We do bomb disposal call-outs under contract and build our own field kit. I want our own tracked bomb disposal robot: driven from a distance, with a six-axis arm, a gripper and a pan-tilt camera. We'd build about 30 a year. Our crews repair things from the back of a van, so worn running gear has to come off with hand tools.

It must get through a 760 mm door. Leaving the arm aside, keep it under 1.5 m long so that it turns on landings, and under 430 kg for the tail lift. It should drive at 3 km/h, climb slopes of 45° and tow with 3,000 N. The arm has to lift 55 kg at 1,150 mm ahead of the tracks and 20 kg at full reach, which should be at least 1.6 m ahead of them. Close in, at 400 mm ahead, we want to hang 100 kg from it. The gripper should take things up to 250 mm across. I need two hours of mixed work on a charge, outdoors, in rain and grit.

The operator works by radio, or over a 200 m line where radio isn't allowed. He needs to see ahead, behind, into the gripper and over the whole scene. If the power or the link goes, everything stops and nothing drops. The robot also carries our recoil-damped disruptor on the arm, about 5 kg, held by four M6 screws at 60 × 36 mm. It comes with its own 24 V control unit, which must go dead with the drives. Leave room for three spare tools.

**Design reasoning**

**What the loads ask for**

The front of the tracks lies 501 mm ahead of the turret's axis and the shoulder 195 mm, so a load 1,150 mm ahead of the tracks hangs 1,456 mm from the shoulder. 55 kg there is 540 N × 1.456 m = 786 N·m. With the arm's own weight and the upper arm raised, I estimate 1,120 N·m, and this sizes the arm.

At 375 kg, a 45° slope pulls back with 375 × 9.81 × 0.707 = 2,600 N. The tow asks for 3,000 N, so it sizes the track drives.

**Not tipping forward**

The robot tips about its front road wheels. 55 kg acts 1,417 mm ahead of them, which is 78 kg·m, and the arm adds about 32. Heavy things therefore go to the rear. Two 29 kg batteries, 625 mm behind those wheels, give 36 kg·m, and two 19.7 kg track drives at 868 mm give 34. The other 220 kg or so needs its centre only 180 mm behind the wheels, and the hull's middle is over 400 mm behind.

A lithium pack of, say, 20 kg would save mass but take 24 kg·m off this balance. Sealed lead gel stays: 24 V, 85 Ah.

**Tracks that can be mended in the field**

A one-piece rubber belt is quieter, but one tear scraps it. I take a bought stainless hinged-plate chain, 75 links of 38.1 mm a side, with a natural rubber tread vulcanised to each link. A worn link comes out by two pins. At 4,500 treads a year, a mould is worth having.

Each sprocket has two laser-cut rims of 450 HB steel. They have 50 gaps for 25 working teeth, so the second set can be used when the first is worn. Polyamide rings guide the track's horns with 1 mm of play a side.

At the sprocket's 152 mm radius the tow takes 3,000 × 0.152 / 2 = 228 N·m a side, and the slope 198. A 1.6 kW motor through 50:1 gives 240 N·m continuously and 360 for a minute.

The front two road wheels each side ride on sprung arms with about 17 mm of travel, the rear two on a rocking bogie. A wheel may carry 2 kN. Its 25 mm axle sees that load 57 mm out from its shoulder: 114 N·m, or 74 MPa. Even doubled by the notch there, that is half of C45 steel's yield.

**The elbow's motor stays in the turret**

The obvious place for the elbow drive is at the elbow. Reducer, clutch and motor weigh 11.1 kg, which adds 86 N·m at 787 mm. Worse, the shoulder would then hold everything, about 1,200 N·m, and a reducer that fits the 160 mm drum gives 850.

So both drives sit in the turret, one each side of the arm, and a 1:1 roller chain inside the upper arm turns the elbow. The two reducers now share the load: about 580 N·m on the elbow's and 540 on the shoulder's with the upper arm raised. With it level, I estimate 890 N at the elbow and 90 N·m from the upper arm itself, so the shoulder's share rises to about 790 (890 × 0.787 + 90).

The chain runs at 49 mm radius, so the elbow's rated 700 N·m pulls 14.3 kN against a strength of 60 kN. At the elbow, a bush on the sprocket's far side shares that pull with the crossed roller bearing.

The upper arm is two trays milled from 6061 plate and welded along a raised seam. Its bearing seats are finished after welding, because welding moves them.

**Reach that folds away**

A fixed forearm with the full reach, folded back over the deck with its hand straight, would stand about 270 mm beyond the tracks. A telescope with 390 mm of travel keeps the folded tips behind the track's front. Run out, the gripping point is 1,811 mm ahead of the tracks.

The price is a short guide: at full stroke the pads are only 100 mm apart. With 55 kg and the forearm 45° down, they bear about 5.4 and 4.9 kN. Acetal plates above and below the tube spread that to under 4 MPa, where acetal bears 14 for good, and shims take up wear. The 60 × 100 × 4 mm tube bends under 490 N·m, or 15 MPa.

Drawing in then takes 0.2 × 10.3 kN of friction plus some 0.5 kN of weight, about 2,550 N. The 20 × 4 screw is driven to 2,700 N and locks itself.

**Wrist and gripper**

55 kg in a level hand takes 540 N × 0.41 m = 221 N·m, or 235 with the hand's weight. The pitch drive is rated at 240, just 2% more. Roll is endless, over a slip ring.

The fingers stay parallel on linkages worked by one self-locking screw, and open to 300 mm. At the motor's peak they press with 730 N. Rubber pads then hold 55 kg at a friction of 0.37 (2 × 730 × 0.37 = 540 N).

100 kg is another matter: friction alone would have to reach 0.67. That load hangs from a round bar lying in the fingers' cross vee, with the hand pointing down so that the wrist carries little moment. At 55 kg, the usual twofold margin already needs 0.74, which wet or muddy pads may not give. So anything heavy must lie on the lower finger or hang from such a bar, and each robot is to come with one in its box, together with a 1 t round sling. The bar is 20 mm steel, 160 mm long, with an 8 mm disc at each end to keep the sling on. 100 kg puts 490 N on each end, 43 mm from the middle: 21 N·m, or 27 MPa. In the vees, whose flanks rise 7 mm in 14, it pushes the fingers apart with 700 N each at a friction of 0.15, so it needs their full grip of 730 N. Grease or wet mud can lower that friction, and with none at all the push is 980 N (490 × 14 / 7). Then only the self-locking screw keeps the fingers from opening, so before release 100 kg must also be hung from a greased bar. A sling is put on by hand, so it is only for loads already made safe.

**Turning the turret, and the cables through it**

A 150 W motor, through 200:1 and a 6:1 gear, gives 400 N·m. The fully loaded arm's 1,120 N·m about the shoulder is about 1,340 about the turret's axis, 195 mm further back, so the motor turns it on a side slope of about 17° (1,340 × sin 17° = 392 N·m). Swung out to the side, though, such a load comes close to tipping the robot even on the level, by my estimate, so heavy lifts stay ahead of the tracks. Nothing yet keeps the operator from tipping it, and that is a miss. Before release, the robot needs sensors for slope and load, and its controller must be made to block any move of arm, turret or tracks that would tip it, and be tested at it, slopes included. Still to be worked out are where to measure the load, since friction in the worm gears hides it from the motors' currents, and how far out each load may go in each direction and on each slope.

The turret turns 205° each way. Its cables lie in two loose turns under the ring and pass up through a sealed gland. From the turret's roof a flexible conduit arches to the upper arm, and a rolling loop follows the telescope.

**Stopping safely**

The stop button, the key switch or a lost link opens two contactors in series. That cuts the drives and the disruptor's control unit, and spring brakes apply on tracks, turret and arm. Telescope and gripper are held by their screws. Radio and cameras stay live on a lost link. Slip clutches protect the arm's joints, and absolute sensors on the load side keep the position after a slip.

**Making 30 a year**

Dies for castings don't suit 30 sets, so the hull is laser-cut and folded aluminium, welded. Its gearbox and pivot seats are milled afterwards. Arm and wrist housings are milled, and hubs, pins and wheels turned. Four awkward pieces, such as the camera head, are laser-sintered nylon. Motors, reducers, bearings, radio, fibre reel and cameras are bought.

**Assembly and service**

The welded hull gets its drives, running gear and tracks, then electrics, batteries, hood and mast. Slewing gear and turret follow, then the upper arm with its two drives, forearm, wrist, overview camera and disruptor.

Four screws open the cover over isolator and fuses. For the batteries, the hood is unplugged and lifted off, and the hatch slides out sideways.

**Check against the brief**

- Door: met, 686 mm over the sprocket hubs' screws.
- Length without the arm: met, 1,345 mm from the track to the socket on the mast.
- Mass: met, 375 kg.
- Speed: met, 52.5 rpm × 0.953 m = 3.0 km/h; the motors' full 3,000 rpm would give 3.4.
- Tow: the motors give 5% more than the pull itself needs, and the tracks' own drag may use that up. Long tows lean on the one-minute rating, and grip needs a friction of 0.82. To be tested. If it falls short, 50 kg of ballast brings that to 0.72, and 55:1 gearboxes add 10% torque.
- 45° slope: torque is met. Grip needs a friction of 1.0, and tipping is unproven: the height of the centre of mass, still to be worked out, must be less than its distance from the lower tipping edge. To be tested. Rubber seldom gives 1.0 on a smooth slope, and not in the wet, so smooth ramps are a miss: they need a line from above to the towing eye, hauled in by a winch, and someone who can safely go up to fix it. Before release I need to know whether you have such ramps, or only steps, where the treads catch. If you have, the winch, its line and its anchor are still to be chosen, for 2,600 N and the tracks' own drag.
- 55 kg at 1,150 mm: to be tested, tipping included. With the telescope drawn in, my estimates leave the wrist's drive 2% and the shoulder's 7%. Both must be redone with weighed parts; if they fail, the wrist needs a larger reducer and the upper arm must stay raised. Run out and level, the payload alone puts 718 N·m on the elbow, over its rating. The reducers' low-speed ratings need confirming with the supplier.
- 20 kg at full reach: reach met, 1,811 mm; lift to be tested.
- 100 kg at 400 mm: only with the upper arm steep and the hand down, and only for loads safe to sling by hand. Whether that is enough I must hear from you. To be tested, with a greased bar too.
- Gripper: met, 300 mm.
- Two hours: 70% of 2.04 kWh allows 710 W on average. To be tested.
- Rain and grit: the hull is sealed, the turret drained and the arm's main bearings sealed, but the telescope has only a felt wiper and the gripper's screw lies open. To be tested. If grit gets in, they need a bellows and a boot.
- Radio and line: both fitted, with 200 m of fibre; radio range to be tested.
- Views: met, with driving, reversing, gripper and overview cameras, but they share one video line, so the operator sees one picture at a time.
- Loss of power or link: brakes or self-locking screws sit on every load-bearing axis. The tracks' hold 12 × 50 = 600 N·m a side against the slope's 198. The arm's and turret's brake torques aren't stated, so holding 55 and 100 kg isn't shown: the supplier must give them before release.
- Disruptor and three tools: met for fit and supply. The holder takes the four M6 screws, the control unit goes dead with the drives, and the rear magazine has three places. What recoil the holder and forearm bear is to be tested.
- Hand-tool repair: met for track links, by their pins; wheels come off once the track is opened and cap and circlip are out, and sprockets with their rims by twelve M6 screws and a puller.
- 30 a year: met by the choice of processes.

Two more faults remain open. The turret has no hard stop, so its sensor alone protects the cables: it needs one that allows its 410°. The arm's supply is fused at 25 A, so its motors can't all run at full power together: shoulder and elbow alone can draw 28 A, so the controller must limit the sum of all the motors on that supply.

The model doesn't yet have the slope and load sensors, the controller's block on moves that would tip the robot, its limit on the arm's current, the turret's stop, the lifting bar and sling, or the winch and line for smooth ramps.

design.py (build123d, millimetres) builds the pieces and their assembly, and ends with product, the parts list, where each made piece names the folder of its shop programs. Its other words: bodies: what moves as one, the first standing still; joins: how the copies of a body hold; joints: a tree, each at 0 in the pose drawn; stops: copies that meet at the end of a range; loops: pins that close a linkage; couples: gears, screws, belts and cables; rolls: how it runs on the floor; springs: their two ends; order: each copy with the way it comes from, and how far; show: about six seconds of the product at work; along: threaded on before the wire is fixed; yearly: how many are made in a year; spec: the ratings, loads, sizes and flows of such a product; drives: what moves each axis; tools: tool points with their payload; harnesses: wires and cables with their ends, holds and runs, cut to length. Part 1 of 7:

FILE: design.py
"""Heavy twin-track bomb disposal robot with a six-axis arm, a link gripper and a pan-tilt camera.

Every link has a frame of its own: x ahead or outward along the link, y to the robot's left, z up.
The hull's origin lies on the ground under the turret's axis. Round pieces are built about their own z.
"""
from contextlib import contextmanager
from functools import cache
from math import acos, asin, atan, atan2, copysign, cos, degrees, dist, hypot, pi, radians, sin, sqrt, tan
from typing import NamedTuple

from build123d import *


CAP, BUTTON, SUNK, HEX, DOWEL = "Cap", "Button", "Countersunk", "Hexagon", "Dowel"
AHEAD, BACK, LEFT, RIGHT, UP, DOWN = (1, 0, 0), (-1, 0, 0), (0, 1, 0), (0, -1, 0), (0, 0, 1), (0, 0, -1)
Z_AHEAD, Z_BACK, Z_LEFT, Z_RIGHT, Z_DOWN = Rot(0, 90, 0), Rot(0, -90, 0), Rot(-90, 0, 0), Rot(90, 0, 0), Rot(180, 0, 0)
CUT = Mode.SUBTRACT


class Screws(NamedTuple):
    """Like screws whose heads bear at seats and look along way; grip is what they pass before their thread, or how deep a dowel is pressed."""
    head: str
    d: int
    length: int
    grip: float
    way: tuple
    seats: list

    def on(self, frame):
        return self._replace(way=heading(frame, self.way), seats=[point(frame, *seat) for seat in self.seats])


def point(frame, x=0, y=0, z=0):
    return tuple((frame * Pos(x, y, z)).position)


def heading(frame, way):
    return tuple((frame * Pos(*way)).position - frame.position)


def polar(r, angle, centre=(0, 0)):
    return centre[0] + r * cos(radians(angle)), centre[1] + r * sin(radians(angle))


def bolt_circle(d, count, z, first=0):
    return [(*polar(d / 2, first + 360 * k / count), z) for k in range(count)]


def tangent_angle(a, ra, b, rb):
    """Where a band that runs anticlockwise from circle a to circle b touches them."""
    return degrees(atan2(b[1] - a[1], b[0] - a[0]) - acos((ra - rb) / dist(a, b)))


# ---------------------------------------------------------------- sizes: axes and pose
SHOULDER = (195, 675)  # ahead of the turret's axis, above the ground
ELBOW_CHAIN_PITCH = 25.4  # ISO 606 16B-1
UPPER_ARM = 31 * ELBOW_CHAIN_PITCH
FOREARM, STROKE = 530, 390  # elbow to wrist drawn in, and the telescope's travel
CAMERA_POST, TILT_HEIGHT = (-148, 163, 258), 140
SLEW, ARM_RISE, ELBOW_BEND, RUN_OUT, WRIST_LIFT, JAW_ANGLE, CAMERA_TILT = -2, 30, 83, 95, 52, 20, 38

HULL = Rot(0, 0, -90)
TURRET = HULL * Rot(0, 0, SLEW)
ARM = TURRET * Pos(SHOULDER[0], 0, SHOULDER[1]) * Rot(0, -ARM_RISE, 0)
FORE = ARM * Pos(UPPER_ARM, 0, 0) * Rot(0, ELBOW_BEND, 0)
SLIDE = FORE * Pos(RUN_OUT, 0, 0)
HAND = SLIDE * Pos(FOREARM, 0, 0) * Rot(0, -WRIST_LIFT, 0)
PAN = FORE * Pos(*CAMERA_POST)
TILT = PAN * Pos(0, 0, TILT_HEIGHT) * Rot(0, -CAMERA_TILT, 0)

# ---------------------------------------------------------------- sizes: screws, materials, finishes
# Button screws are stainless, the others class 10.9. All are set in medium thread locker, which also seals those that pass a wall.
PITCH = {3: 0.5, 4: 0.7, 5: 0.8, 6: 1, 8: 1.25, 10: 1.5, 12: 1.75, 16: 1.5}
CLEARANCE = {3: 3.4, 4: 4.5, 5: 5.5, 6: 6.6, 8: 9, 10: 11}  # ISO 273
CAP_HEAD = {3: (5.5, 2.5), 4: (7, 3), 5: (8.5, 4), 6: (10, 5), 8: (13, 6), 10: (16, 8)}  # diameter, key
BUTTON_HEAD = {3: (5.7, 2), 4: (7.6, 2.5), 5: (9.5, 3), 6: (10.5, 4), 8: (14, 5), 10: (17.5, 6)}
HEX_HEAD = {6: (10, 4), 8: (13, 5.3), 10: (16, 6.4)}  # across flats, height
NUT_HEIGHT = {6: (5.2, 7), 8: (6.8, 9.2), 10: (8.4, 11.4)}
STANDARD = {CAP: "ISO4762", BUTTON: "ISO7380", SUNK: "ISO10642", HEX: "ISO4017"}
DRILL_POINT, BUSH_WALL = 140, 1.5
TIGHT, SNUG, SLIP = 0.03, 0.01, 0.02  # interference of an outer ring or hub; of a ring or pin that is also shut in; play of what slides on
DOWEL_SEAT = {4: 3.98, 6: 5.97, 8: 7.98, 10: 9.98}  # reamed, so that an m6 pin is always tight
KEYWAY_PLAY = 0.06  # DIN 6885 sliding fit, D10, in a hub that goes on over its key

ALU, ALU_SHEET, ALU_HARD = "aluminium 6061-T6", "aluminium 5052-H32", "aluminium 7075-T6"
STEEL, SHAFT_STEEL, GEAR_STEEL, STAINLESS = "structural steel S355", "steel C45", "alloy steel 42CrMo4", "stainless steel 304"
BLUE, BLACK, GREY, DARK, RED = "#1c2a8c paint", "#17181b paint", "#41444b paint", "#2b2c2f paint", "#b3261e paint"
BLACK_PLASTIC, GREY_PLASTIC, RUBBER, ZINC, BRIGHT = "#17181b plastic", "#45464a plastic", "black rubber", "zinc steel", "bright steel"

# ---------------------------------------------------------------- sizes: hull
HULL_HALF, HULL_WALL, BELLY_T = 185, 10, 5
HULL_INNER = HULL_HALF - HULL_WALL
TAIL, TAIL_T, BELLY, NOSE, DECK, DECK_T, DECK_HALF = -745, 8, 100, 360, 380, 10, 200
SILL, FLOOR = DECK - DECK_T, BELLY + BELLY_T
BELLY_LINE = [(TAIL, BELLY), (315, BELLY, 8), (NOSE, 172, 8), (NOSE, 250, 8), (340, 305, 8), (292, SILL)]
BULKHEADS, BULKHEAD_T = (-178, 234), 6
BILGE_PLUG = Screws(BUTTON, 8, 12, 0, DOWN, [(130, 120, BELLY)])  # lets condensation out
RAIL_END, RAIL_H = 170, 45
EYE_Z, EYE_T = 226, 20
HATCH_T = 4
HATCH_TOP = DECK + HATCH_T
HATCH_SCREWS = Screws(BUTTON, 5, 12, HATCH_T, UP, [(x, y, HATCH_TOP) for x in (-726, -186) for y in (-172, -57, 57, 172)])
FUSE_COVER, FUSE_BAY = (-348, -198, 182, 12), (-336, -262, 146, 10)  # the cover on the hatch; the opening under it
FUSE_COVER_T, FUSE_SEAL_T, FUSE_SEAL_GAP = 3, 3, 2  # spacers set how far the foam is squeezed
FUSE_COVER_TOP = HATCH_TOP + FUSE_SEAL_GAP + FUSE_COVER_T
FUSE_COVER_SCREWS = Screws(BUTTON, 5, 16, FUSE_COVER_TOP - DECK, UP, [(x, y, FUSE_COVER_TOP) for x in (-334, -240) for y in (-172, 172)])
BATTERY_BAY, SLEW_BAY = (-712, -200, 157, 10), (-138, 202, 152, 30)  # openings in the deck: back, front, half width, corner
CORD_D, CORD_OFFSET, CORD_GROOVE = 3, 5, (4, 2.4)  # a sealing cord round each is squeezed by a fifth

# ---------------------------------------------------------------- sizes: tracks and running gear
TRACK_Y, TRACK_LINKS = 282.5, 75
TRACK_PITCH, PLATE_W, PLATE_T, KNUCKLE_D, HINGE_W = 38.1, 114.3, 3.1, 12.6, 70  # ISO 4348 hinged plate chain
PLATE_DROP = KNUCKLE_D / 2 - PLATE_T  # from the pins' line to the face that the wheels run on
PAD_W, PAD_H, PAD_FOOT, PAD_CROWN = 112, 14, 31, 19  # the mould closes on the plate all round the tread
HORN_SPAN, HORN_H, HORN_W, HORN_T = 80, 22, 16, 3  # 2 of play a side between the wheels' treads, 1 on the sprocket's guide rings
PIN_Z = PAD_H + KNUCKLE_D / 2
SPROCKET, SPROCKET_TEETH = (-634, 176), 25  # cut twice over, so that either set of gaps can be used
SPROCKET_R = TRACK_PITCH / 2 / sin(pi / SPROCKET_TEETH)
RIM_D, RIM_BORE, RIM_T, RIM_GAP, RIM_CIRCLE = 307, 236, 8, 28, 258
RIM_FACE = RIM_GAP / 2 + RIM_T
TRACK_GUIDE_D, TRACK_GUIDE_T = 288, 14
TRACK_GUIDE_LEAD, TREAD_LEAD = (2.5, 4), (3, 10)  # the cones that lead the horns in: width, height
RIM_MID = TRACK_Y - HULL_HALF
GEARBOX_D, GEARBOX_L, GEARBOX_SPIGOT, HUB_FACE = 140, 145, 110, 157.5
TRACK_MOTOR_D, TRACK_MOTOR_L, BRAKE_D, BRAKE_L = 135, 88, 103, 43
MOTOR_BACK = -HULL_WALL - TRACK_MOTOR_L
MOTOR_PILOT, MOTOR_PILOT_H = 70, 3  # centres the motor in its gearbox
GEARBOX_SCREWS = Screws(CAP, 8, 25, HULL_WALL, DOWN, bolt_circle(126, 8, -HULL_WALL, 22.5))
TRACK_MOTOR_SCREWS = Screws(CAP, 6, 90, 80, DOWN, bolt_circle(92, 4, MOTOR_BACK + 8, 45))
BRAKE_SCREWS = Screws(CAP, 5, 50, BRAKE_L, DOWN, bolt_circle(90, 3, MOTOR_BACK - BRAKE_L))
HUB_SCREWS = Screws(CAP, 6, 20, 7, UP, bolt_circle(80, 12, GEARBOX_L + 7))
HUB_STEP = (120, 133)  # the inner and outer face of the hub's shoulder
PULLER_SCREWS = Screws(BUTTON, 8, 12, 0, UP, bolt_circle(208, 3, HUB_STEP[1], 30))  # they blank the holes for a puller
RIM_SCREWS = Screws(SUNK, 6, 20, RIM_T, UP, bolt_circle(RIM_CIRCLE, 6, RIM_FACE))
TRACK_GUIDE_SCREWS = Screws(SUNK, 6, 35, RIM_T + TRACK_GUIDE_T, UP, bolt_circle(RIM_CIRCLE, 6, RIM_FACE + TRACK_GUIDE_T, 30))
WHEEL_D, WHEEL_W, WHEEL_RIM, WHEEL_WAIST, WHEEL_CAP = 185, 114, 15, 130, 85
ROLLER_D, ROLLER_WAIST, ROLLER_CAP, ROLLER_X = 100, 50, 40, -218
WHEEL_BEARING, ROLLER_BEARING = (25, 52, 15), (15, 32, 9)  # 6205 and 6002
WHEEL_CLIP, ROLLER_CLIP = (23.9, 1.2), (14.3, 1)  # DIN 471 groove and thickness
BEARING_SPAN = 96  # over both bearings of a wheel
SLEEVE_WALL, SLEEVE_FLANGE = 4, (12, 3)  # the metal hub in a wheel; its flange's width and thickness
WHEEL_Z, WHEEL_X, IDLER_Z = PIN_Z - PLATE_DROP + WHEEL_D / 2, (234, 30, -185, -385), 238
WHEEL_Y = TRACK_Y - WHEEL_W / 2
CAP_CORD, CAP_GROOVE = 2.5, (WHEEL_W - 7, 3.3, 2)  # a hub cap's O-ring; its groove's middle, width and depth
LEVER_Y, LEVER_T, LEVER_WEB, HUB_L, HUB_D, SOCKET_D, AXLE_COLLAR = 188, 10, 16, 29, 42, 50, 34  # a wheel carries up to 2 kN, 85 outboard of its lever
AXLE_Y = LEVER_Y + LEVER_T
ARM_AXLE, ARM_TOP, STRUT_FOOT, BUMP = (116, -46), (-52, 95), (-180, 26), 8  # from a swing arm's pivot; its travel in degrees
PIVOTS = [(x - ARM_AXLE[0], WHEEL_Z - ARM_AXLE[1]) for x in WHEEL_X[:2]]
BOGIE_HALF, BOGIE_DROP = (WHEEL_X[2] - WHEEL_X[3]) / 2, 40
BOGIE = (WHEEL_X[3] + BOGIE_HALF, WHEEL_Z + BOGIE_DROP)
BOGIE_ROCK, ARM_SLANT, ARM_TOP_D = 3, 40, 24  # a swing arm is built lying level, and stands so slanted
STOP_D, STOP_PIN, STOP_BUFFER_L = 20, 12, 16
WALL_PIN_SEAT, WALL_PIN_FLANGE = 14, 2.5  # stops and strut feet are seated in the hull's side and drawn up from inside
WALL_PIN_THREAD = (10, -24, -11.5)  # size, from, to
PIVOT_D, PIVOT_SEAT, PIVOT_FLANGE = 25, 36, (76, 10)
PIVOT_SCALLOP = (32, 36)  # room in the flange for a strut foot's nut: diameter, off the axis
BUSH_D, PIVOT_END = PIVOT_D + 2 * BUSH_WALL, LEVER_Y - HULL_HALF + HUB_L + BUSH_WALL + 0.1
PIVOT_SCREWS = Screws(SUNK, 8, 20, HULL_WALL, UP, bolt_circle(60, 4, 0, 45))
PIVOT_END_SCREW = Screws(SUNK, 6, 20, 5, UP, [(0, 0, PIVOT_END + 5)])
STRUT_WIRE, STRUT_SPRING = 5, (16, 141)  # active coils, free length: 50 N/mm, 970 N at rest and 1720 N at the stop
STRUT_Y, STRUT_D, STRUT_EYE, STRUT_PIN, STRUT_ROD = 211.5, 25, 12, 12, 8
STRUT_L, STRUT_TUBE_END = dist(ARM_TOP, STRUT_FOOT), 117
SLEEVE_END = STRUT_Y + STRUT_EYE / 2 + 0.2
STUB_SCREW = Screws(SUNK, 10, 30, LEVER_T, DOWN, [(0, 0, -LEVER_T)])
STRUT_TOP_SCREW = Screws(BUTTON, 8, 30, 20, UP, [(0, 0, 20)])
FOOT_PIN, FOOT_END, FOOT_CLIP, STRUT_WASHER_T = 10, SLEEVE_END - HULL_HALF, (9.6, 1), 2.5
GUIDE_X, GUIDE_HALF, GUIDE_T = (162, 320), 58, 36
SLIDER_HALF, SLIDER_Y, CROSSHEAD, TENSION_Z, TENSION_TRAVEL = 26, (3, 25), (404, 422), 42, 4  # the travel ends before the track has slack to jump a tooth
LINER_T, LINER_EDGE, LINER_PLAY = 3, 12, 0.15  # the slide's edges run in two acetal channels
TENSION_WIRE, TENSION_SPRING = 4, (21, 102, 19, 122)  # outside, fitted length, active coils, free length: 28 N/mm, 560 N each
SPRING_FLOOR = GUIDE_X[1] - 50  # half of each spring lies in the guide
SPRING_SEAT_T, JAM_NUT_H = 4, 5
GUIDE_SCREWS = Screws(CAP, 6, 40, 30, LEFT, [(x, 30, z) for x in (172, 199, 226, 253) for z in (-46, 46)])
TENSION_BOLTS = Screws(HEX, 10, 120, 6, AHEAD, [(CROSSHEAD[1] + 6, 13, z) for z in (-TENSION_Z, TENSION_Z)])

# ---------------------------------------------------------------- sizes: hood, magazine, mast
HOOD_HALF, HOOD_T, HOOD_FRAME_T, HOOD_STEP = 180, 3, 4, 525
HOOD_Z = HATCH_TOP + HOOD_FRAME_T
HOOD_LINE = [(-358, HOOD_Z), (-358, 520, 4), (-440, 628, 90), (-560, 628, 60), (-596, HOOD_STEP, 4), (-708, HOOD_STEP, 4), (-708, HOOD_Z)]
HOOD_SCREWS = Screws(HEX, 6, 16, HOOD_FRAME_T + HATCH_T, UP, [(x, y, HOOD_Z) for x in (-620, -440) for y in (-191, 191)])
REEL_AT, REEL_D = (-480, 500), 190
REEL_SCREWS = Screws(BUTTON, 6, 12, HOOD_T, LEFT, [(REEL_AT[0] + x, HOOD_HALF, REEL_AT[1]) for x in (-25, 25)])
FIBRE_OUTLET, REEL_LEAD_HOLE = (HOOD_LINE[-1][0], 0, 464), (HOOD_LINE[-1][0], 110, 440)
FIBRE_BEND, FAIRLEAD_BORE, FAIRLEAD_D, FAIRLEAD_L, FAIRLEAD_FLANGE = 30, 20, 60, 50, (104, 6)  # the fibre's least radius; the bore passes its LC plug
FAIRLEAD_AT = Pos(*FIBRE_OUTLET) * Z_BACK
FAIRLEAD_SCREWS = Screws(SUNK, 4, 10, FAIRLEAD_FLANGE[1], UP, bolt_circle(92, 4, FAIRLEAD_FLANGE[1], 45))
REEL_HALF, REEL_AXLE, REEL_HEAD, LEVEL_WIND = 120, 60, 90, (-116, -100)
HOOD_LATCH = Pos(-376, HOOD_HALF, HOOD_Z + 13)
SHELF_T = 6
SHELF_SCREWS = Screws(BUTTON, 6, 20, SHELF_T + HOOD_T, UP, [(x, y, HOOD_STEP + SHELF_T) for x in (-675, -630) for y in (-90, 90)])
HOLDERS = [(-700, 0, 0), (-678, 190, -15), (-678, -190, 15)]  # x, y, fanned out from the turret
HOLDER_SLOPE, HOLDER_TOE, HOLDER_T, HOLDER_GAUGE = 50, (-60, 22), 5, 70
MAST_AT, MAST_W, MAST_WALL, MAST_Z, MAST_INNER_W, MAST_INNER_WALL, MAST_INNER_Z = (-787, -188), 60, 4, (180, 1010), 50, 5, (550, 1095)
MAST_LIFT, MAST_SHIFT = 200, (MAST_W - MAST_INNER_W) / 2 - MAST_WALL  # the inner tube is drawn against the left wall
MAST_FOOT_T, MAST_CAP_H = TAIL - MAST_AT[0] - MAST_W / 2, 26
MAST_FOOT_SCREWS = Screws(CAP, 8, 20, MAST_FOOT_T, BACK, [(TAIL - MAST_FOOT_T, y, z) for y in (-140, -105) for z in (215, 335)])
MAST_LOCK_SCREWS = Screws(BUTTON, 5, 10, MAST_WALL, LEFT, [(x, MAST_W / 2, 975 - z) for x in (-12, 12) for z in (0, MAST_LIFT)])  # screwed fast at one of two heights
MAST_CAP_SCREWS = Screws(BUTTON, 5, 12, MAST_INNER_WALL, AHEAD, [(MAST_INNER_W / 2, y, MAST_INNER_Z[1] - 10) for y in (-14, 14)])
CARRIER, CARRIER_WALL, CARRIER_TOP = (26, 18), 4, MAST_INNER_Z[1] + MAST_CAP_H / 2
CARRIER_FIX, CARRIER_LOW = 800, 520  # the fixed leg hangs 243 straight, and the mast's lift takes up 100 of that
MAST_CHAIN_SCREWS = Screws(BUTTON, 4, 8, CARRIER_WALL, BACK, [(-MAST_W / 2 - CARRIER_WALL, y, z) for y, z in ((0, CARRIER_FIX), (-20, CARRIER_TOP))])
MAST_SOCKET = Pos(-MAST_W / 2, 17, CARRIER_TOP) * Z_BACK  # on the cap
MAST_SOCKET_SCREWS = Screws(CAP, 3, 25, 19, UP, [(x, 6, 19) for x in (-8.5, 8.5)])
MAST_WINDOW = (22, 1050)  # diameter and height: the camera's plug comes out of the inner tube here
SPIGOT_D, KNOB_STUD = 26, 20  # the socket that takes a camera post, on the mast and on the elbow

# ---------------------------------------------------------------- sizes: turret
BASE_T, RING_RECESS = 18, 3  # the recess centres the slewing bearing
BASE_TOP = DECK + BASE_T
SLEW_RING = (160, 295, 35)  # bore, outside, width
RING_FOOT = BASE_TOP - RING_RECESS
RING_TOP = RING_FOOT + SLEW_RING[2]
RING_SPIGOT, RING_SPIGOT_H, RING_WAY = SLEW_RING[0] - 0.04, 4, 150  # gear and turret are centred in the inner ring
TURRET_Z, TURRET_FLOOR_T = RING_TOP + 5, 12
TURRET_FLOOR = TURRET_Z + TURRET_FLOOR_T
TURRET_BACK, TURRET_FRONT, TURRET_HALF, TURRET_WALL, TURRET_COVER_T = -185, 126, 197, 8, 3
DRUM_R, SKIN_T, ROOF_CORNER, EAVES = 80, 2, (-126, 730), 622
DRUM_LOW = SHOULDER[1] - DRUM_R
ROOF = tangent_angle(SHOULDER, DRUM_R, ROOF_CORNER, 0)
ROOF_LINE = [polar(DRUM_R, ROOF, SHOULDER), ROOF_CORNER, (TURRET_BACK, EAVES)]
ROOF_AT = Pos(ROOF_CORNER[0], 0, ROOF_CORNER[1]) * Rot(0, 90 - ROOF, 0)
DRUM_LINE = [(TURRET_FRONT, DRUM_LOW), *[(SHOULDER[0] + DRUM_R, z, DRUM_R - SKIN_T) for z in (DRUM_LOW, SHOULDER[1] + DRUM_R * tan(radians(ROOF / 2)))], (*ROOF_CORNER, 3), ROOF_LINE[2]]  # the hoods' sheet
LIP = 1.5  # covers stand so far over the walls, to leave an edge round their screws
CHEEK_Y = (41, 56)  # the arm folds back between the cheeks
RECESS = (41, 90, 470, 580)  # back, half width, bottom, top
SLEW_MODULE, SLEW_TEETH, PINION_TEETH, SLEW_BACKLASH, GEAR_Z = 2.5, 102, 17, 0.15, (353, 378)
PINION_W, PINION_BORE, PINION_KEY = 26, 20 - TIGHT, (6 + KEYWAY_PLAY, 12.8)  # DIN 6885 keyway: width, floor from the axis
PINION_SEAT = 20 + 2 * BUSH_WALL  # a bush over the pinion spares the motor's shaft the tooth force of 4 kN
FLOOR_HOLE, DRAIN_D, LIMBER = 72, 5.5, 12
DOME_TOP, DOME_T, TRUNK_GLAND = TURRET_FLOOR + 34, 5, 32  # the trunk leaves the hull through a gland on a dome
SLOT_T, SLOT_SEAL_T, SLOT_SEAL_BITE = 3, 1.5, 0.4  # the seal under the slot's floor presses on both cheeks
RECESS_GLAND = Pos(RECESS[0], 0, 557) * Z_BACK
PINION_X, SLEW_MOTOR_Z = SLEW_MODULE * (SLEW_TEETH + PINION_TEETH) / 2, 312
BASE_SCREWS = Screws(HEX, 8, 30, BASE_T, UP, [(x, y, BASE_TOP) for x in (-145, -45, 55, 150) for y in (-167, 167)] + [(218, y, BASE_TOP) for y in (-110, -37, 37, 110)])
LUG_SCREWS = Screws(CAP, 6, 25, 14, UP, [(0, y, 14) for y in (-12, 12)])
LUGS = [(212, side * 162, BASE_TOP) for side in (-1, 1)]
OUTER_RING_SCREWS = Screws(CAP, 10, 40, 25, UP, bolt_circle(270, 12, RING_FOOT + 25, 15))
INNER_RING_SCREWS = Screws(CAP, 10, 35, TURRET_FLOOR - RING_TOP, UP, bolt_circle(184, 12, TURRET_FLOOR, 15))
SLEW_GEAR_SCREWS = Screws(CAP, 10, 40, 25, DOWN, bolt_circle(184, 6, RING_FOOT - 25, 15))
SLEW_BRACKET_SCREWS = Screws(CAP, 6, 80, DECK - SLEW_MOTOR_Z, DOWN, [(x, y, SLEW_MOTOR_Z) for x in (160, 188) for y in (-54, 54)])
SLEW_BRACKET_DOWELS = Screws(DOWEL, 6, 20, 12, UP, [(174, y, DECK) for y in (-52, 52)])
SENSOR_D, SENSOR_L, SENSOR_GAP = 16, 45, 0.5  # read heads on the joints' side of the slip clutches
CODE_RING, SLEW_SENSOR = (247, 229, 1.5), (109, -47)  # outside, inside, thickness
SLEW_MOTOR_SCREWS = Screws(CAP, 6, 16, 5, UP, bolt_circle(65, 4, SLEW_MOTOR_Z + 5, 45))
SLOT_FLOOR_SCREWS = Screws(BUTTON, 4, 10, SLOT_T + SLOT_SEAL_T, UP, [(x, y, DRUM_LOW) for x in (TURRET_BACK + 4, TURRET_FRONT - 4) for y in (-22, 22)])
ROOF_SCREWS = Screws(BUTTON, 4, 10, SKIN_T, UP, [(x, sum(CHEEK_Y) / 2, 0) for x in (25, 125, 225)]).on(ROOF_AT)
RIM_SPOTS = [*[polar(DRUM_R - 9, a, SHOULDER) for a in (-70, 0, 80)], *[point(ROOF_AT, x, 0, -9)[::2] for x in (8, 160)]]
WALL_SPOTS = [(x, TURRET_Z + 6) for x in (-172, -30, 113)] + [(x, z) for x in (TURRET_BACK + 4, TURRET_FRONT - 4) for z in (515, 582)]
TURRET_COVER_SCREWS = {side: Screws(BUTTON, 4, 8, TURRET_COVER_T, (0, side, 0), [(x, side * (TURRET_HALF + TURRET_COVER_T), z) for x, z in RIM_SPOTS + WALL_SPOTS]) for side in (1, -1)}
VENT_AT = (-150, TURRET_HALF + TURRET_COVER_T, 590)
BLANKING_SCREWS = Screws(BUTTON, 3, 8, 0, AHEAD, [(TURRET_FRONT, y, z) for y in (-134, -112) for z in (492, 524)])  # in the holes for an accessory
RADIO_BACK, RADIO_HALF, RADIO_Z = -285, 105, (445, 590)
RADIO_SCREWS = Screws(CAP, 5, 16, TURRET_WALL, AHEAD, [(TURRET_BACK + TURRET_WALL, y, z) for y in (-90, 90) for z in (480, 555)])
RADIO_COVER_SCREWS = Screws(BUTTON, 4, 10, SKIN_T, BACK, [(RADIO_BACK, y, z) for y in (-90, 90) for z in (480, 555)])
AERIAL_AT = (-203, 170, 612)
AERIAL_FOOT_SCREWS = Screws(CAP, 5, 16, TURRET_WALL, AHEAD, [(TURRET_BACK + TURRET_WALL, AERIAL_AT[1] + y, 592) for y in (-10, 10)])
PUCK_AT, PUCK_D, PUCK_H = (185, -243, 618), 80, 42
PUCK_SCREWS = Screws(BUTTON, 5, 16, TURRET_COVER_T, LEFT, [(PUCK_AT[0] + x, -TURRET_HALF, PUCK_AT[2] + 8) for x in (-20, 20)])

# ---------------------------------------------------------------- sizes: shoulder and elbow drives, upper arm
ARM_HALF, ARM_R, ARM_WALL, ARM_FLOOR, ARM_CHAMFER, SEAM = 36, 70, 8, 29, 9, (8, 3)  # the seam's half width and height
CHAMFER_START, CHAMFER_LEAD = 58, 0.5  # where the chamfer runs out before the root's disc; how far outside the wall its cutter's tip runs
REDUCER_D, REDUCER_SPIGOT, REDUCER_END, BELL_END, WORM_END, WORM_DROP = 154, 120, 104, 134, 182, 30
BELL_PILOT, BELL_PILOT_H, BELL_BORE = 118, 2.5, 68  # the bell is centred in the reducer, and centres the motor
CLUTCH_Z, CLUTCH_BORE, CLUTCH_KEY = (REDUCER_END + 1, BELL_END - 4), 16, (5, 10)  # DIN 6885 key: width, length
SENSOR_FLAT = (3 - REDUCER_D / 2, 0, 80)  # on the back of each reducer
REDUCER_SCREWS = Screws(CAP, 8, 70, REDUCER_END + 8 - CHEEK_Y[1], UP, bolt_circle(138, 12, REDUCER_END + 8, 15))
SHIELD_T, DRUM_SEAMS, DRUM_SEAM = 1.5, (62, 76), (0.6, 0.3)  # the lines round each half of the drum; their width and depth
SHIELD_SCREWS = Screws(BUTTON, 4, 8, SHIELD_T, DOWN, bolt_circle(144, 12, CHEEK_Y[0] - SHIELD_T))
SPROCKET_SCREWS = Screws(CAP, 10, 55, 42, UP, bolt_circle(56, 8, ARM_HALF + 42, 22.5))
ARM_ROOT_SCREWS = Screws(CAP, 10, 55, 40, UP, bolt_circle(84, 8, ARM_HALF + 40))
SPROCKET_DOWELS = Screws(DOWEL, 6, 20, 12, UP, bolt_circle(62, 2, ARM_HALF))
ARM_ROOT_DOWELS = Screws(DOWEL, 6, 20, 12, UP, bolt_circle(84, 2, ARM_HALF, 22.5))
WORM_SCREWS = Screws(CAP, 6, 60, WORM_END - BELL_END, UP, bolt_circle(88, 4, WORM_END, 45))
ARM_BEARING = (80, 120, 16)  # crossed rollers
ARM_SEAT = ARM_BEARING[1] - TIGHT
TURNBUCKLE = (14, 18)  # between these pins of each run; it never reaches a sprocket
TURNBUCKLE_WINDOW = (378, 446, 46)  # from, to, half height; under the cover
CHAIN_TEETH, CHAIN_ROLLER, CHAIN_Y, CHAIN_PLATE_H, CHAIN_W = 12, 15.88, -2, 21, 36.1
STUB_D, STUB_SEAT, STUB_Y = 45, 50, (-23, -11)  # a bush on the chain's far side takes two thirds of its pull off the elbow's bearing
ARM_SEAMS = [(3, (x, ARM_HALF - 0.5, -ARM_R), (x, ARM_HALF - 0.5, ARM_R)) for x in (290, 480)]  # width, from, to
CHAIN_R = ELBOW_CHAIN_PITCH / 2 / sin(pi / CHAIN_TEETH)
COLLAR_T, ELBOW_BOSS = 8, 90
COLLAR_SCREWS = Screws(SUNK, 4, 16, COLLAR_T, UP, bolt_circle(129, 8, ARM_HALF + COLLAR_T, 22.5))
ARM_COVER_SCREWS = Screws(BUTTON, 4, 8, SKIN_T, RIGHT, [(115 + 85 * k, -ARM_HALF - SKIN_T, z) for k in range(9) for z in (-41, 41)] + [(UPPER_ARM + 41, -ARM_HALF - SKIN_T, 0)])
BUFFERS = [(x, 17, -ARM_R) for x in (260, 300, 340)]

# ---------------------------------------------------------------- sizes: driving, reversing and gripper cameras
CASE_L, CASE_R, CASE_EYES, CASE_WALL, CASE_FACE, LAMP_D, LENS_D = 60, 22, 37, 6, 14, 34, 24
CASE_LID_SCREWS = Screws(BUTTON, 3, 8, SKIN_T, BACK, [(-CASE_L - SKIN_T, y, z) for y in (-CASE_EYES, CASE_EYES) for z in (3 - CASE_R, CASE_R - 3)])
CASE_BOARD_SCREWS = Screws(CAP, 3, 12, 7, BACK, [(-CASE_FACE - 7, y, z) for y, z in ((-17, 10), (17, -10))])
CASE_FOOT_SCREWS = Screws(SUNK, 4, 14, 8, DOWN, [(-30, y, -CASE_R - 8) for y in (-20, 20)])
FRONT_CAMERA = Pos(114, 0, 541) * Rot(0, 12, 0) * Z_DOWN
REAR_FOOT = ROOF_AT * Pos(32, -130, 0)
REAR_CAMERA = Pos(-40, 0, 36) * Rot(0, 0, 180) * Rot(0, 15, 0)  # on its foot
REAR_FOOT_SCREWS = Screws(BUTTON, 4, 10, SKIN_T, DOWN, [(x, 0, -SKIN_T) for x in (-10, 6)])

# ---------------------------------------------------------------- sizes: forearm and telescope
FORE_Y, FORE_STEP, FORE_NARROW, FORE_HALF, FORE_WALL, FORE_FRONT, FORE_TOP, LID_T = (45, 131), 276, 62, 61, 9, 385, 163, 8
FORE_LINE = [(-180, -FORE_HALF), (FORE_FRONT, -FORE_HALF), (FORE_FRONT, FORE_HALF), (135, FORE_HALF), (70, FORE_TOP), (-252, FORE_TOP), (-252, 35)]
FORE_FLOOR, LID_Y = 50, FORE_Y[1] + LID_T
SOCKET_FACE = Pos(135, 0, FORE_HALF) * Rot(0, degrees(atan2(FORE_TOP - FORE_HALF, 135 - 70)), 0)  # z out of the housing's sloping front, -x up it
TUBE_Y, TUBE_W, TUBE_H, TUBE_WALL, TUBE_X, SLIDE_GAP = 99, 60, 100, 4, (-106, FOREARM - 60), 2
TUBE_RIGHT, TUBE_LEFT = TUBE_Y - TUBE_W / 2, TUBE_Y + TUBE_W / 2
TUBE_END_WALL, PLUG_L, TONGUE_L = 3.5, 28, 40  # both ends of the bore are milled to size
PLUG_BACK, PAD_D, PAD_PEG, PAD_PLAY, SHIM_T = -142, 28, 7, 0.08, 0.3  # thicker shims take up wear
FRONT_PADS, REAR_PADS = 366, (PLUG_BACK + TUBE_X[0]) / 2
FRONT_PAD, FRONT_SINK, FRONT_FLAT, POCKET_R, POCKET_LIP = (32, 63), 1.5, 22, 8, 1  # length and width; its pocket's depth in the wall, flat floor, ends and raised lips
REAR_PAD, REAR_SINK, PAD_EDGE = (30, 50, 4.5), 3, 0.6  # length, width and corner; its pocket's depth; its lead-in
LEAD_AT, LEAD_D, LEAD, LEAD_NUT_L = (92, 24), 20, 4, 30  # Tr 20 x 4
LEAD_END = PLUG_BACK + LEAD_NUT_L + STROKE
LEAD_STOP_SCREW = Screws(SUNK, 8, 20, 6, UP, [(0, 0, LEAD_END + 6)])
BELT_SPAN, PULLEY_D, PULLEY_W = 65, 34, 22  # HTD 5M, 22 teeth on a belt of 240
TELESCOPE_MOTOR_AT = polar(BELT_SPAN, 97, LEAD_AT)
BLOCK_X, THRUST_BEARING, TELESCOPE_MOTOR_L = (-186, -156), (12, 32, 10), 120
BLOCK_Z, SCREW_SENSOR_L = (-6, 119), 32
THRUST_SEAT, PULLEY_KEY = THRUST_BEARING[1] - 0.01, (4, 4, 18)  # the key's width, and where it begins and ends in the pulley
ELBOW_SCREWS = Screws(CAP, 10, 20, 9, UP, bolt_circle(56, 8, ARM_HALF + 9, 22.5 - ELBOW_BEND))  # clocked to the chain's teeth
ELBOW_DOWELS = SPROCKET_DOWELS.on(Z_LEFT * Rot(0, 0, -ELBOW_BEND))
LID_SPOTS = [(x, 4.5 - FORE_HALF) for x in (-160, -50, 60, 160, 255, 305, 330, 355)] + [(x, FORE_HALF - 4.5) for x in (160, 255, 305, 355)] + [(x, FORE_TOP - 4.5) for x in (-235, -80, 50)] + [(-247.5, 60)]
LID_SCREWS = Screws(SUNK, 4, 16, LID_T, LEFT, [(x, LID_Y, z) for x, z in LID_SPOTS])
BLOCK_SCREWS = Screws(SUNK, 5, 16, FORE_FLOOR - FORE_Y[0], RIGHT, [(sum(BLOCK_X) / 2, FORE_Y[0], z) for z in (4, 40, 76, 110)])
TELESCOPE_MOTOR_SCREWS = Screws(CAP, 4, 30, 24, UP, bolt_circle(40, 4, 24, 45))
NUT_SCREWS = Screws(CAP, 4, 20, 10, DOWN, bolt_circle(37, 4, -10, 45))
PLUG_SCREWS = [Screws(SUNK, 5, 12, TUBE_END_WALL, way, [(TUBE_X[0] + 15, y, z) for z in zs]) for way, y, zs in ((RIGHT, TUBE_RIGHT, (-34, -10)), (LEFT, TUBE_LEFT, (-34, 34)))]
TONGUE_SCREWS = [Screws(SUNK, 5, 12, TUBE_END_WALL, way, [(TUBE_X[1] - x, y, z) for x in (30, 12) for z in zs]) for way, y, zs in ((RIGHT, TUBE_RIGHT, (-21, 34)), (LEFT, TUBE_LEFT, (34,)))]
WIPER_T, WIPER_GAP, WIPER_GRIP = 3, 2.5, 7.5  # spacers set how far the felt is squeezed
WIPER_SCREWS = Screws(BUTTON, 4, 16, WIPER_GRIP, AHEAD, [(FORE_FRONT + WIPER_GRIP, y, z) for y in (72, 124) for z in (4.5 - FORE_HALF, FORE_HALF - 4.5)])
STUDS = [(335, y, FORE_HALF) for y in (75, 122)]
FORE_BLANKS = Screws(BUTTON, 4, 6, 0, UP, [(x, TUBE_Y, FORE_HALF) for x in (285, 358)])  # they close the threads for accessories

# ---------------------------------------------------------------- sizes: wrist and gripper
WRIST_R, WRIST_FLOOR, HAND_FACE, WRIST_WORM = 61, 77, 50, (92, 113, -21)  # the worm head's faces, and its motor's height
WRIST_FLANGE, WRIST_CIRCLE, WRIST_SEAT, WRIST_OUTPUT = 114, 105, 96, 70  # the reducer's diameters
WRIST_STUB, WRIST_KEY = 25, (3, 14)  # the motor's hollow shaft slides onto the reducer's input; its key's width and length
WRIST_SENSOR_SCREWS = Screws(SUNK, 3, 8, 3, UP, bolt_circle(41, 2, WRIST_WORM[1] + 3, 90))
WRIST_REDUCER_SCREWS = Screws(CAP, 4, 16, 10, UP, bolt_circle(WRIST_CIRCLE, 8, WRIST_FLOOR + 10, 22.5))
HAND_SCREWS = Screws(CAP, 6, 40, 30, UP, bolt_circle(50, 8, HAND_FACE + 30, 22.5))
WRIST_DOWELS = Screws(DOWEL, 4, 16, 8, UP, bolt_circle(WRIST_CIRCLE, 1, WRIST_FLOOR, 45))
HAND_DOWELS = Screws(DOWEL, 4, 16, 8, UP, bolt_circle(58, 2, HAND_FACE))
WRIST_MOTOR_SCREWS = Screws(CAP, 4, 30, WRIST_WORM[1] - WRIST_WORM[0], UP, [(*polar(WRIST_CIRCLE / 2, a), WRIST_WORM[1]) for a in (0, 90, 270)])
WRIST_COVER_SCREWS = Screws(BUTTON, 4, 10, SKIN_T, LEFT, [(x, TUBE_LEFT + SKIN_T, z) for x, z in ((-52, 53), (-52, -53), (53, 53), (46, -46))])
HAND_R, HAND_X, HAND_BORE, HAND_NOSE, HAND_TAIL = 45, (-62, 60), 66, 118, -197
HAND_SECTION = [(-23, -HAND_R), (38, -HAND_R), (HAND_FACE, -33), (HAND_FACE, 33), (38, HAND_R), (-23, HAND_R), (-HAND_R, 23), (-HAND_R, -23)]
ROLL_MOTOR_X, ROLL_BEARING, ROLL_SEATS, SLIP_RING_X = (-188, HAND_X[0] - 6), (50, 65, 7), (62, 108), (-22, 4)
ROLL_MOTOR_D, ROLL_GEARHEAD = 56, (62, 76)  # the gearhead's diameter and length
ROLL_PILOT, ROLL_PILOT_H, SPINDLE_WEB = 70, 2, (10, 16)  # housing and motor plate are centred in the body
ROLL_HOUSING_SCREWS = Screws(CAP, 4, 60, 52, UP, bolt_circle(78, 6, HAND_X[1] + 52))
MOTOR_PLATE_SCREWS = Screws(SUNK, 4, 16, 6, DOWN, bolt_circle(78, 4, ROLL_MOTOR_X[1], 45))
ROLL_MOTOR_SCREWS = Screws(SUNK, 5, 16, 6 + ROLL_PILOT_H, UP, bolt_circle(48, 4, HAND_X[0] + ROLL_PILOT_H, 45))
HAND_CAP_SCREWS = Screws(CAP, 3, 10, 5, DOWN, bolt_circle(26, 2, ROLL_MOTOR_X[0] - 5))
SLIP_RING_SCREW = Screws(BUTTON, 5, 20, HAND_R - HAND_BORE / 2 + 0.5, DOWN, [(sum(SLIP_RING_X) / 2, 0, -HAND_R)])
GRIP_X, GRIP_FLANGE, GRIP_GAP, GRIP_PLATE_T, PALM_X = 128, 138, 14.3, 8, (218, 262)
GRIP_PLATE_Y = GRIP_GAP + GRIP_PLATE_T
GRIP_SCREWS = Screws(CAP, 5, 12, 4, UP, bolt_circle(57, 6, GRIP_X + 4, 30)[1::3] + [(*polar(28.5, a), GRIP_X + 4) for a in (50, 130, 230, 310)])
GRIP_MOTOR_D, GRIP_MOTOR_L, GRIP_PILOT, CAMERA_LEAD_Y = 36, 80, 18, -19.5
GRIP_MOTOR_SCREWS = Screws(CAP, 3, 16, 10, UP, bolt_circle(26, 4, GRIP_FLANGE, 45))
NEEDLE_THRUST, NEEDLE_X = (15, 28, 5.75), 142  # it takes the screw's thrust when the jaws prise
GRIP_PLATE_SCREWS = {side: Screws(SUNK, 5, 20, GRIP_PLATE_T, (0, side, 0), [(x, side * GRIP_PLATE_Y, z * k) for x, z in ((144.5, 26), (144.5, 48), (251, 13)) for k in (-1, 1)]) for side in (1, -1)}
INNER_PIVOT, LINK_OFFSET, LINK_L, LINK_R, LINK_HALF, HEEL_HALF, FINGER_FACE = (182, 42), (-20, 34), 150, 11, 14, 6, 24
OUTER_PIVOT = (INNER_PIVOT[0] + LINK_OFFSET[0], INNER_PIVOT[1] + LINK_OFFSET[1])
JAW_SHUT, JAW_OPEN = (degrees(asin((gap / 2 + FINGER_FACE - INNER_PIVOT[1]) / LINK_L)) for gap in (0, 300))
FORK_ANGLE, NUT_PIN_Z = 27, 20  # the inner link's fork points straight in at this jaw angle
SPINDLE_KEYWAY, GRIP_KEYWAY = (4 + KEYWAY_PLAY, (5, 0, HAND_X[0]), (5, 0, HAND_X[0] + 33)), (3 + KEYWAY_PLAY, (3, 0, GRIP_X), (3, 0, GRIP_X + 16.5))  # width, from, to
SPINDLE_BORE, GRIP_BORE = 12.1, 8.2  # keyed on the motors' shafts, with play, so that these bear torque alone
FINGER_PAD, FINGER_PADS, FINGER_VEE = (32, 30, 2), (6, 66, 98), (38, 66, 7)  # a pad's size; where each begins; the cross vee's ends and depth
FORK_TIPS = [[-26, -7, -33], [0, 7, -16]]  # what is hardened of an inner link
GRIP_TAIL, TAIL_BUSH = GRIP_X + 3, (15, 17, 10)  # where the screw begins; the bore, outside and length of the ISO 3547 bush that it runs in there
GRIP_END_PLAY = 0.3  # of the screw between its two thrust bearings
GRIP_THREAD = (12, PALM_X[0] - GRIP_END_PLAY / 2, 154)
NUT_X, NUT_SHUT, NUT_OPEN = (INNER_PIVOT[0] + (INNER_PIVOT[1] - NUT_PIN_Z) * tan(radians(angle - FORK_ANGLE)) for angle in (JAW_ANGLE, JAW_SHUT, JAW_OPEN))
NUT_HALF = 12

# ---------------------------------------------------------------- sizes: overview camera and disruptor
POST_FOOT, POST_D = 205, 44
BRACKET_SCREWS = Screws(CAP, 5, 16, 7, UP, [(x, y, FORE_TOP + 7) for x in (-186, -104) for y in (62, 118)])
SERVO_D, SERVO_L, SERVO_BORE = 50, 38, 12
SERVO_CASE_SCREWS = Screws(SUNK, 3, 16, 9, UP, bolt_circle(40, 4, SERVO_L + 9, 45))
POST_SCREWS = Screws(CAP, 3, 35, 30, DOWN, bolt_circle(35, 4, -31, 45))
TILT_SCREWS = Screws(CAP, 3, 16, 11, DOWN, bolt_circle(35, 4, -12, 45))
FORK_HALF, FORK_GAP, FORK_R, FORK_BASE = 56, 41, 30, SERVO_L + 9
FORK_COVER_SCREWS = {side: Screws(BUTTON, 3, 8, SKIN_T, (0, side, 0), [(x, side * (FORK_HALF + SKIN_T), z) for x in (-22, 22) for z in (12, 120)]) for side in (1, -1)}
HEAD_R, HEAD_X, HEAD_LAMPS = 40, (-58, 68), (21, 55)
TILT_SERVO = Pos(0, HEAD_R, 0) * Z_RIGHT
BARREL_AT, BARREL_D, CRADLE_X, YOKE_X, MUZZLE_X = (218, 42), 40, (95, 185), (408, 420), 578
RECOIL_RODS = [(27, 27), (-27, -27)]
HOLDER_Y = (161, 171)
HOLDER_SCREWS = Screws(CAP, 8, 40, HOLDER_Y[1] - LID_Y, LEFT, [(x, HOLDER_Y[1], z) for x, z in ((55, 80), (55, -16), (215, -16))])
CRADLE_SCREWS = Screws(SUNK, 6, 20, 10, RIGHT, [(x, HOLDER_Y[0], BARREL_AT[1] + z) for x in (110, 170) for z in (-10, 26)])
HOLDER_TOP = [(190, 85), (75, 100)]
HOLDER_KNOBS = [Pos(HOLDER_TOP[1][0], sum(HOLDER_Y) / 2, HOLDER_TOP[1][1]) * Rot(0, 90 - tangent_angle(HOLDER_TOP[0], 0, HOLDER_TOP[1], 0), 0) * Pos(x, 0, 0) for x in (18, 58)]
SIGHT_RISE = 76
SIGHT_SCREWS = Screws(CAP, 5, 16, 6, UP, [(x, -31, 46) for x in (115, 165)])

# ---------------------------------------------------------------- sizes: electrics
PANEL_HOLE, SOCKET_THREAD, GROMMET_HOLE, BUSH_HOLE = 22.5, 16, 9, 11.5
TAIL_SOCKETS = {"reel": (TAIL, 110, 270), "mast": (TAIL, -19, 270)}
RIBS = 0.08  # how far the ribs of a pressed-in bush stand over its hole
BREATHER_AT, STOP_BUTTON_AT, KEY_SWITCH_AT, CHARGE_SOCKET_AT = [(TAIL, y, 325) for y in (130, 75, 12, -50)]
BATTERY, BATTERY_X, BATTERY_POLE = (169, 306, 210), (-477.5, -304.5), (50, 118)  # BCI group 27
BATTERY_TOP, BATTERY_STOPS, STOP_BAR, STRAP_T = FLOOR + BATTERY[2], (-572.5, -209.5), 20, 4
POLE_BOLTS = Screws(HEX, 8, 12, 2, UP, [(BATTERY_POLE[0], side * BATTERY_POLE[1], BATTERY[2] + 8) for side in (-1, 1)])
SIDE_STOP_X, SIDE_STOP_T, STRAP_W = (-545, -325), 10, 60
POLE_FUSE = (14, 50, 13, 24)  # from and to, ahead of the pole; half width; height
LANES = {"left": (1, 356, 13, -455), "switches": (1, 340, 5, -267), "reel": (1, 324, 3, -245),  # cable ways along the hull's sides: side, height, bundle, front tie
         "right": (-1, 356, 13, -455), "charge": (-1, 341, 7, -433), "bus": (-1, 331, 3, -245), "mast": (-1, 322, 3, -267)}
LANE_REAR, LANE_STAGGER = -535, 22
FUSE_X, FUSE_SHELF, FUSE_SHELF_Z, SHELF_LUG = -306, (48, 156, 4), BATTERY_TOP + 10, (50, 28, 8)  # over the front battery: the shelf's length, half width and thickness; a lug's sizes
FUSE_SHELF_TOP = FUSE_SHELF_Z + FUSE_SHELF[2]
FUSE_SHELF_SCREWS = Screws(CAP, 4, 12, FUSE_SHELF[2], UP, [(FUSE_X + x, y, FUSE_SHELF_TOP) for x in (-17, 17) for y in (-151, 151)])
RACK_Z, RACK_T, RACK_FEET = FLOOR + 20, 5, [(x, y) for x in (-148, 83) for y in (-133, 133)]
RACK_TOP = RACK_Z + RACK_T
RACK_SCREWS = Screws(BUTTON, 6, 12, RACK_T, UP, [(*foot, RACK_TOP) for foot in RACK_FEET])
RACK_FOOT_SCREWS = Screws(BUTTON, 6, 12, BELLY_T, DOWN, [(*foot, BELLY) for foot in RACK_FEET])
SUPPLY_BLOCK, ISOLATOR, DRIVE_BLOCK = (Pos(FUSE_X, y, FUSE_SHELF_TOP) for y in (-90, 0, 90))
ISOLATOR_SCREWS = Screws(CAP, 4, 30, 26, UP, [(15 * k, 21 * k, 26) for k in (-1, 1)])
CONVERTER = Pos(62, -62, RACK_TOP)
CONTACTORS = [Pos(x, 82, RACK_TOP) for x in (-62, -2)]
UNIT_HALF, UNIT_H, WAYS, POLE_PITCH = 22, 45, (36, 12, -12, -36), 18
UNIT_SCREWS = Screws(CAP, 4, 10, 5, UP, [(0, y, 5) for y in (-54, 54)])
AMPLIFIER_AT, AMPLIFIER_T = (-650, 305), 38
AMPLIFIER_SCREWS = Screws(CAP, 5, 12, 4, DOWN, [(x, y, -HULL_WALL - 4) for x in (-56, 56) for y in (-30, 30)])
AMPLIFIER_PORTS = {"motor": (20, 5), "bus": (-5, 36), "encoder": (-35, -20), "brake": (-12, -20)}  # ahead and up
BOARD_T, SPACER_H = 1.6, 5
BOARD_SIZE = {"Main board": (130, 80), "Turret board": (140, 76), "Elbow board": (92, 62)}
BOARD_AT = {"Main board": Pos(-65, -85, RACK_TOP), "Turret board": Pos(-45, 146, TURRET_FLOOR), "Elbow board": Pos(16, FORE_FLOOR, 119) * Z_LEFT}
TRUNK = ("Mini-Fit", "+24V +24V +24V +12V CANH VIDEO GND GND GND GND CANL GND".split())  # a header's family, and its nets from pin 1 on

FORE_TRUNK = ("Mini-Fit", [f"{net}_FORE" if net.startswith("+") else net for net in TRUNK[1]])
WRIST_PORT = ("Mini-Fit", "+24V_WRIST +12V_GRIP CANH VIDEO_GRIP GND GND CANL GND".split())


def motor_port(supply):
    return "Mini-Fit", [supply, supply, "CANH", "GND", "GND", "CANL"]


def small_port(supply, video=""):
    return "Micro-Fit", [supply, "CANH", video, "GND", "CANL", "GND"]


HEADERS = {"Main board": {"J1": (-48, 30, ("Mini-Fit", ["VBAT", "GND"])), "J2": (50, 4, ("Mini-Fit", ["VKEY", "+12V", "GND", "GND"])), "J3": (-18, 30, TRUNK),
                          "J4": (40, 30, ("Mini-Fit", 4 * ["+24V"] + 4 * ["GND"])), "J5": (-44, -30, ("Micro-Fit", "VBAT VKEY VKEY GND VKEY STOP_A STOP_B GND".split())),
                          "J6": (-25, -30, ("Micro-Fit", ["STOP_A", "STOP_B", "COIL_A", "COIL_B"])), "J7": (-6, -30, small_port("+12V_AUX")),
                          "J8": (16, -30, small_port("+12V_AUX", "VIDEO")), "J9": (42, -29, motor_port("+24V_SLEW")), "J10": (13, 31, small_port("+12V_MAST", "VIDEO_MAST"))},
           "Turret board": {"J1": (-46, -27, TRUNK), "J2": (-13, -27, FORE_TRUNK), "J3": (24, -27, motor_port("+24V_SHOULDER")), "J4": (42, 27, motor_port("+24V_ELBOW")),
                            "J5": (2, 28, small_port("+12V_AUX", "VIDEO_FRONT")), "J6": (-15, 28, small_port("+12V_AUX", "VIDEO_REAR")),
                            "J7": (-51, 28, small_port("+12V_RADIO", "VIDEO")), "J8": (-33, 28, small_port("+12V_TOOL"))},
           "Elbow board": {"J1": (-8, -21, TRUNK), "J2": (20, -21, WRIST_PORT), "J3": (-29, 21, motor_port("+24V")), "J4": (-8, 22, small_port("+12V_OVER", "VIDEO_OVER")),
                           "J5": (9, 22, small_port("+12V_SIGHT", "VIDEO_SIGHT")), "J6": (26, 22, small_port("+12V_TOOL")), "J7": (-30, -22, small_port("+24V_UNIT"))}}
CONTROL_UNIT = Pos(-95, FORE_FLOOR, 136) * Z_LEFT  # the disruptor's
CONTROL_UNIT_SCREWS = Screws(CAP, 4, 8, 3.5, UP, [(x, 0, 3.5) for x in (-40, 40)])
POST_H, CLIP_REACH, TRUNK_D, GUIDE_RING_D, LOOP_D = 45, 14, 9, 12, 6
HULL_POST = Pos(-30, -CLIP_REACH - 14, RACK_TOP)
ARM_POST = Pos(UPPER_ARM - 110, ARM_FLOOR, -CLIP_REACH) * Z_RIGHT
LOOP_CLIP = Pos(20, 107, FORE_TOP - FORE_WALL) * Rot(0, 180, 0)
LID_CLIP, LID_LEAD_D = Pos(-20, LID_Y, 105) * Z_LEFT * Rot(0, 0, 90), 4  # for the disruptor's lead
CLIP_SCREW = Screws(BUTTON, 5, 8, 1.6, UP, [(0, 0, 1.6)])
CONDUIT_FOOT, ROOF_GLAND = ROOF_AT * Pos(20, 74, 0), ROOF_AT * Pos(113, -80, 0)
JUNCTION_X, JUNCTION_Y, JUNCTION_Z, ARM_ENTRY = (54, 102), (9, 76), -110, (82, 23)
GUARD_D, GUARD_BORE, GUARD_Z = 11, 10, (-ARM_R - 12, -36)  # a steel tube takes the trunk past the chain
CONDUIT_END = Pos(JUNCTION_X[1], 57, -93) * Z_AHEAD
JUNCTION_SCREWS = Screws(CAP, 4, 50, SKIN_T - ARM_R - JUNCTION_Z, DOWN, [(x, 14, JUNCTION_Z - SKIN_T) for x in (JUNCTION_X[0] + 5, JUNCTION_X[1] - 5)])
TURRET_SOCKETS, AERIAL_LEAD_HOLE = [(TURRET_FRONT, -170, 556), (TURRET_FRONT, 140, 556)], (TURRET_BACK, AERIAL_AT[1], 550)
FORE_SOCKETS = {"overview": (-70, 112), "sight": (-95, 96), "tool": (-45, 96), "disruptor": (-70, 80)}
SPARE_SOCKETS = ("tool", "turret")
PLUG_CABLE, ROLL_LEAD_HOLE = (118, -6), (30.5, 0)


# ---------------------------------------------------------------- features
PIECES = {}


def made(name, material, finish, **more):
    PIECES[name] = {"folder": name.lower().replace(" ", "_"), "material": material, "finish": finish, **more}
    return cache


def bought(name, sold_as, material=None, finish=None, grams=None, **more):
    told = {"material": material, "finish": finish, "grams": grams}
    PIECES[name] = {"bought": sold_as, **{k: v for k, v in told.items() if v}, **more}
    return cache


def outline(*corners, r=0):
    """A polygon; a corner's third number, or else r, rounds it."""
    with BuildSketch(mode=Mode.PRIVATE) as sketch:
        with BuildLine():
            Polyline(*[c[:2] for c in corners], close=True)
        make_face()
        for corner in corners:
            if radius := corner[2] if len(corner) > 2 else r:
                fillet(sketch.vertices().sort_by_distance((*corner[:2], 0))[0], radius)
    return sketch.sketch


def rect(u0, u1, v0, v1, r=0):
    return outline((u0, v0), (u1, v0), (u1, v1), (u0, v1), r=r)


def disc(d, *centres):
    with BuildSketch(mode=Mode.PRIVATE) as sketch:
        with Locations(*(centres or [(0, 0)])):
            Circle(d / 2)
    return sketch.sketch


def lobe(a, ra, b, rb):
    """Two circles and what lies between their tangents."""
    right, left = tangent_angle(a, ra, b, rb), tangent_angle(b, rb, a, ra)
    along = degrees(atan2(b[1] - a[1], b[0] - a[0]))
    with BuildSketch(mode=Mode.PRIVATE) as sketch:
        with BuildLine():
            Line(polar(ra, right, a), polar(rb, right, b))
            ThreePointArc(polar(rb, right, b), polar(rb, along, b), polar(rb, left, b))
            Line(polar(rb, left, b), polar(ra, left, a))
            ThreePointArc(polar(ra, left, a), polar(-ra, along, a), polar(ra, right, a))
        make_face()
    return sketch.sketch


def beside(line, gap, closed=False):
    """The corners of the line that runs gap to the left of the given one."""
    ways = [atan2(b[1] - a[1], b[0] - a[0]) for a, b in zip(line, [*line[1:], line[0]])]
    pairs = zip([ways[-1], *ways], ways) if closed else zip([ways[0], *ways[:-1]], [*ways[:-1], ways[-2]])
    return [(p[0] - gap * (sin(a) + sin(b)) / (1 + cos(a - b)), p[1] + gap * (cos(a) + cos(b)) / (1 + cos(a - b))) for p, (a, b) in zip(line, pairs)]


def bent(line, t):
    """The section of a bent sheet that lies to the left of line; a corner's third number is its inside radius."""
    near, far = [line[0]], beside(line, t)
    for k, (a, b, c) in enumerate(zip(line, line[1:], line[2:]), 1):
        turns_left = (b[0] - a[0]) * (c[1] - b[1]) > (b[1] - a[1]) * (c[0] - b[0])
        near.append((*b[:2], b[2] + t * turns_left))
        far[k] = (*far[k], b[2] + t * (not turns_left))
    return outline(*near, line[-1], *far[::-1])


def along_x(sketch, x0, x1, mode=Mode.ADD):
    """Extrudes a sketch drawn in (y, z)."""
    extrude(Plane.YZ.offset(x0) * sketch, x1 - x0, dir=AHEAD, mode=mode)


def along_y(sketch, y0, y1, mode=Mode.ADD):
    """Extrudes a sketch drawn in (x, z)."""
    extrude(Plane.XZ.offset(-y0) * sketch, y1 - y0, dir=LEFT, mode=mode)


def along_z(sketch, z0, z1, mode=Mode.ADD):
    extrude(Plane.XY.offset(z0) * sketch, z1 - z0, dir=UP, mode=mode)


def turned(*corners, at=Location(), mode=Mode.ADD):
    """Revolves a section of (diameter, z) corners about the z of at."""
    section = outline(*[(c[0] / 2, *c[1:]) for c in corners])
    revolve(at * (Plane.XZ * section), Axis(at.position, heading(at, UP)), mode=mode)


def ring(outside, inside, z0, z1, edge=0, **where):
    rim = [(outside - 2 * edge, z0), (outside, z0 + edge), (outside, z1 - edge), (outside - 2 * edge, z1)] if edge else [(outside, z0), (outside, z1)]
    turned((inside, z0), *rim, (inside, z1), **where)
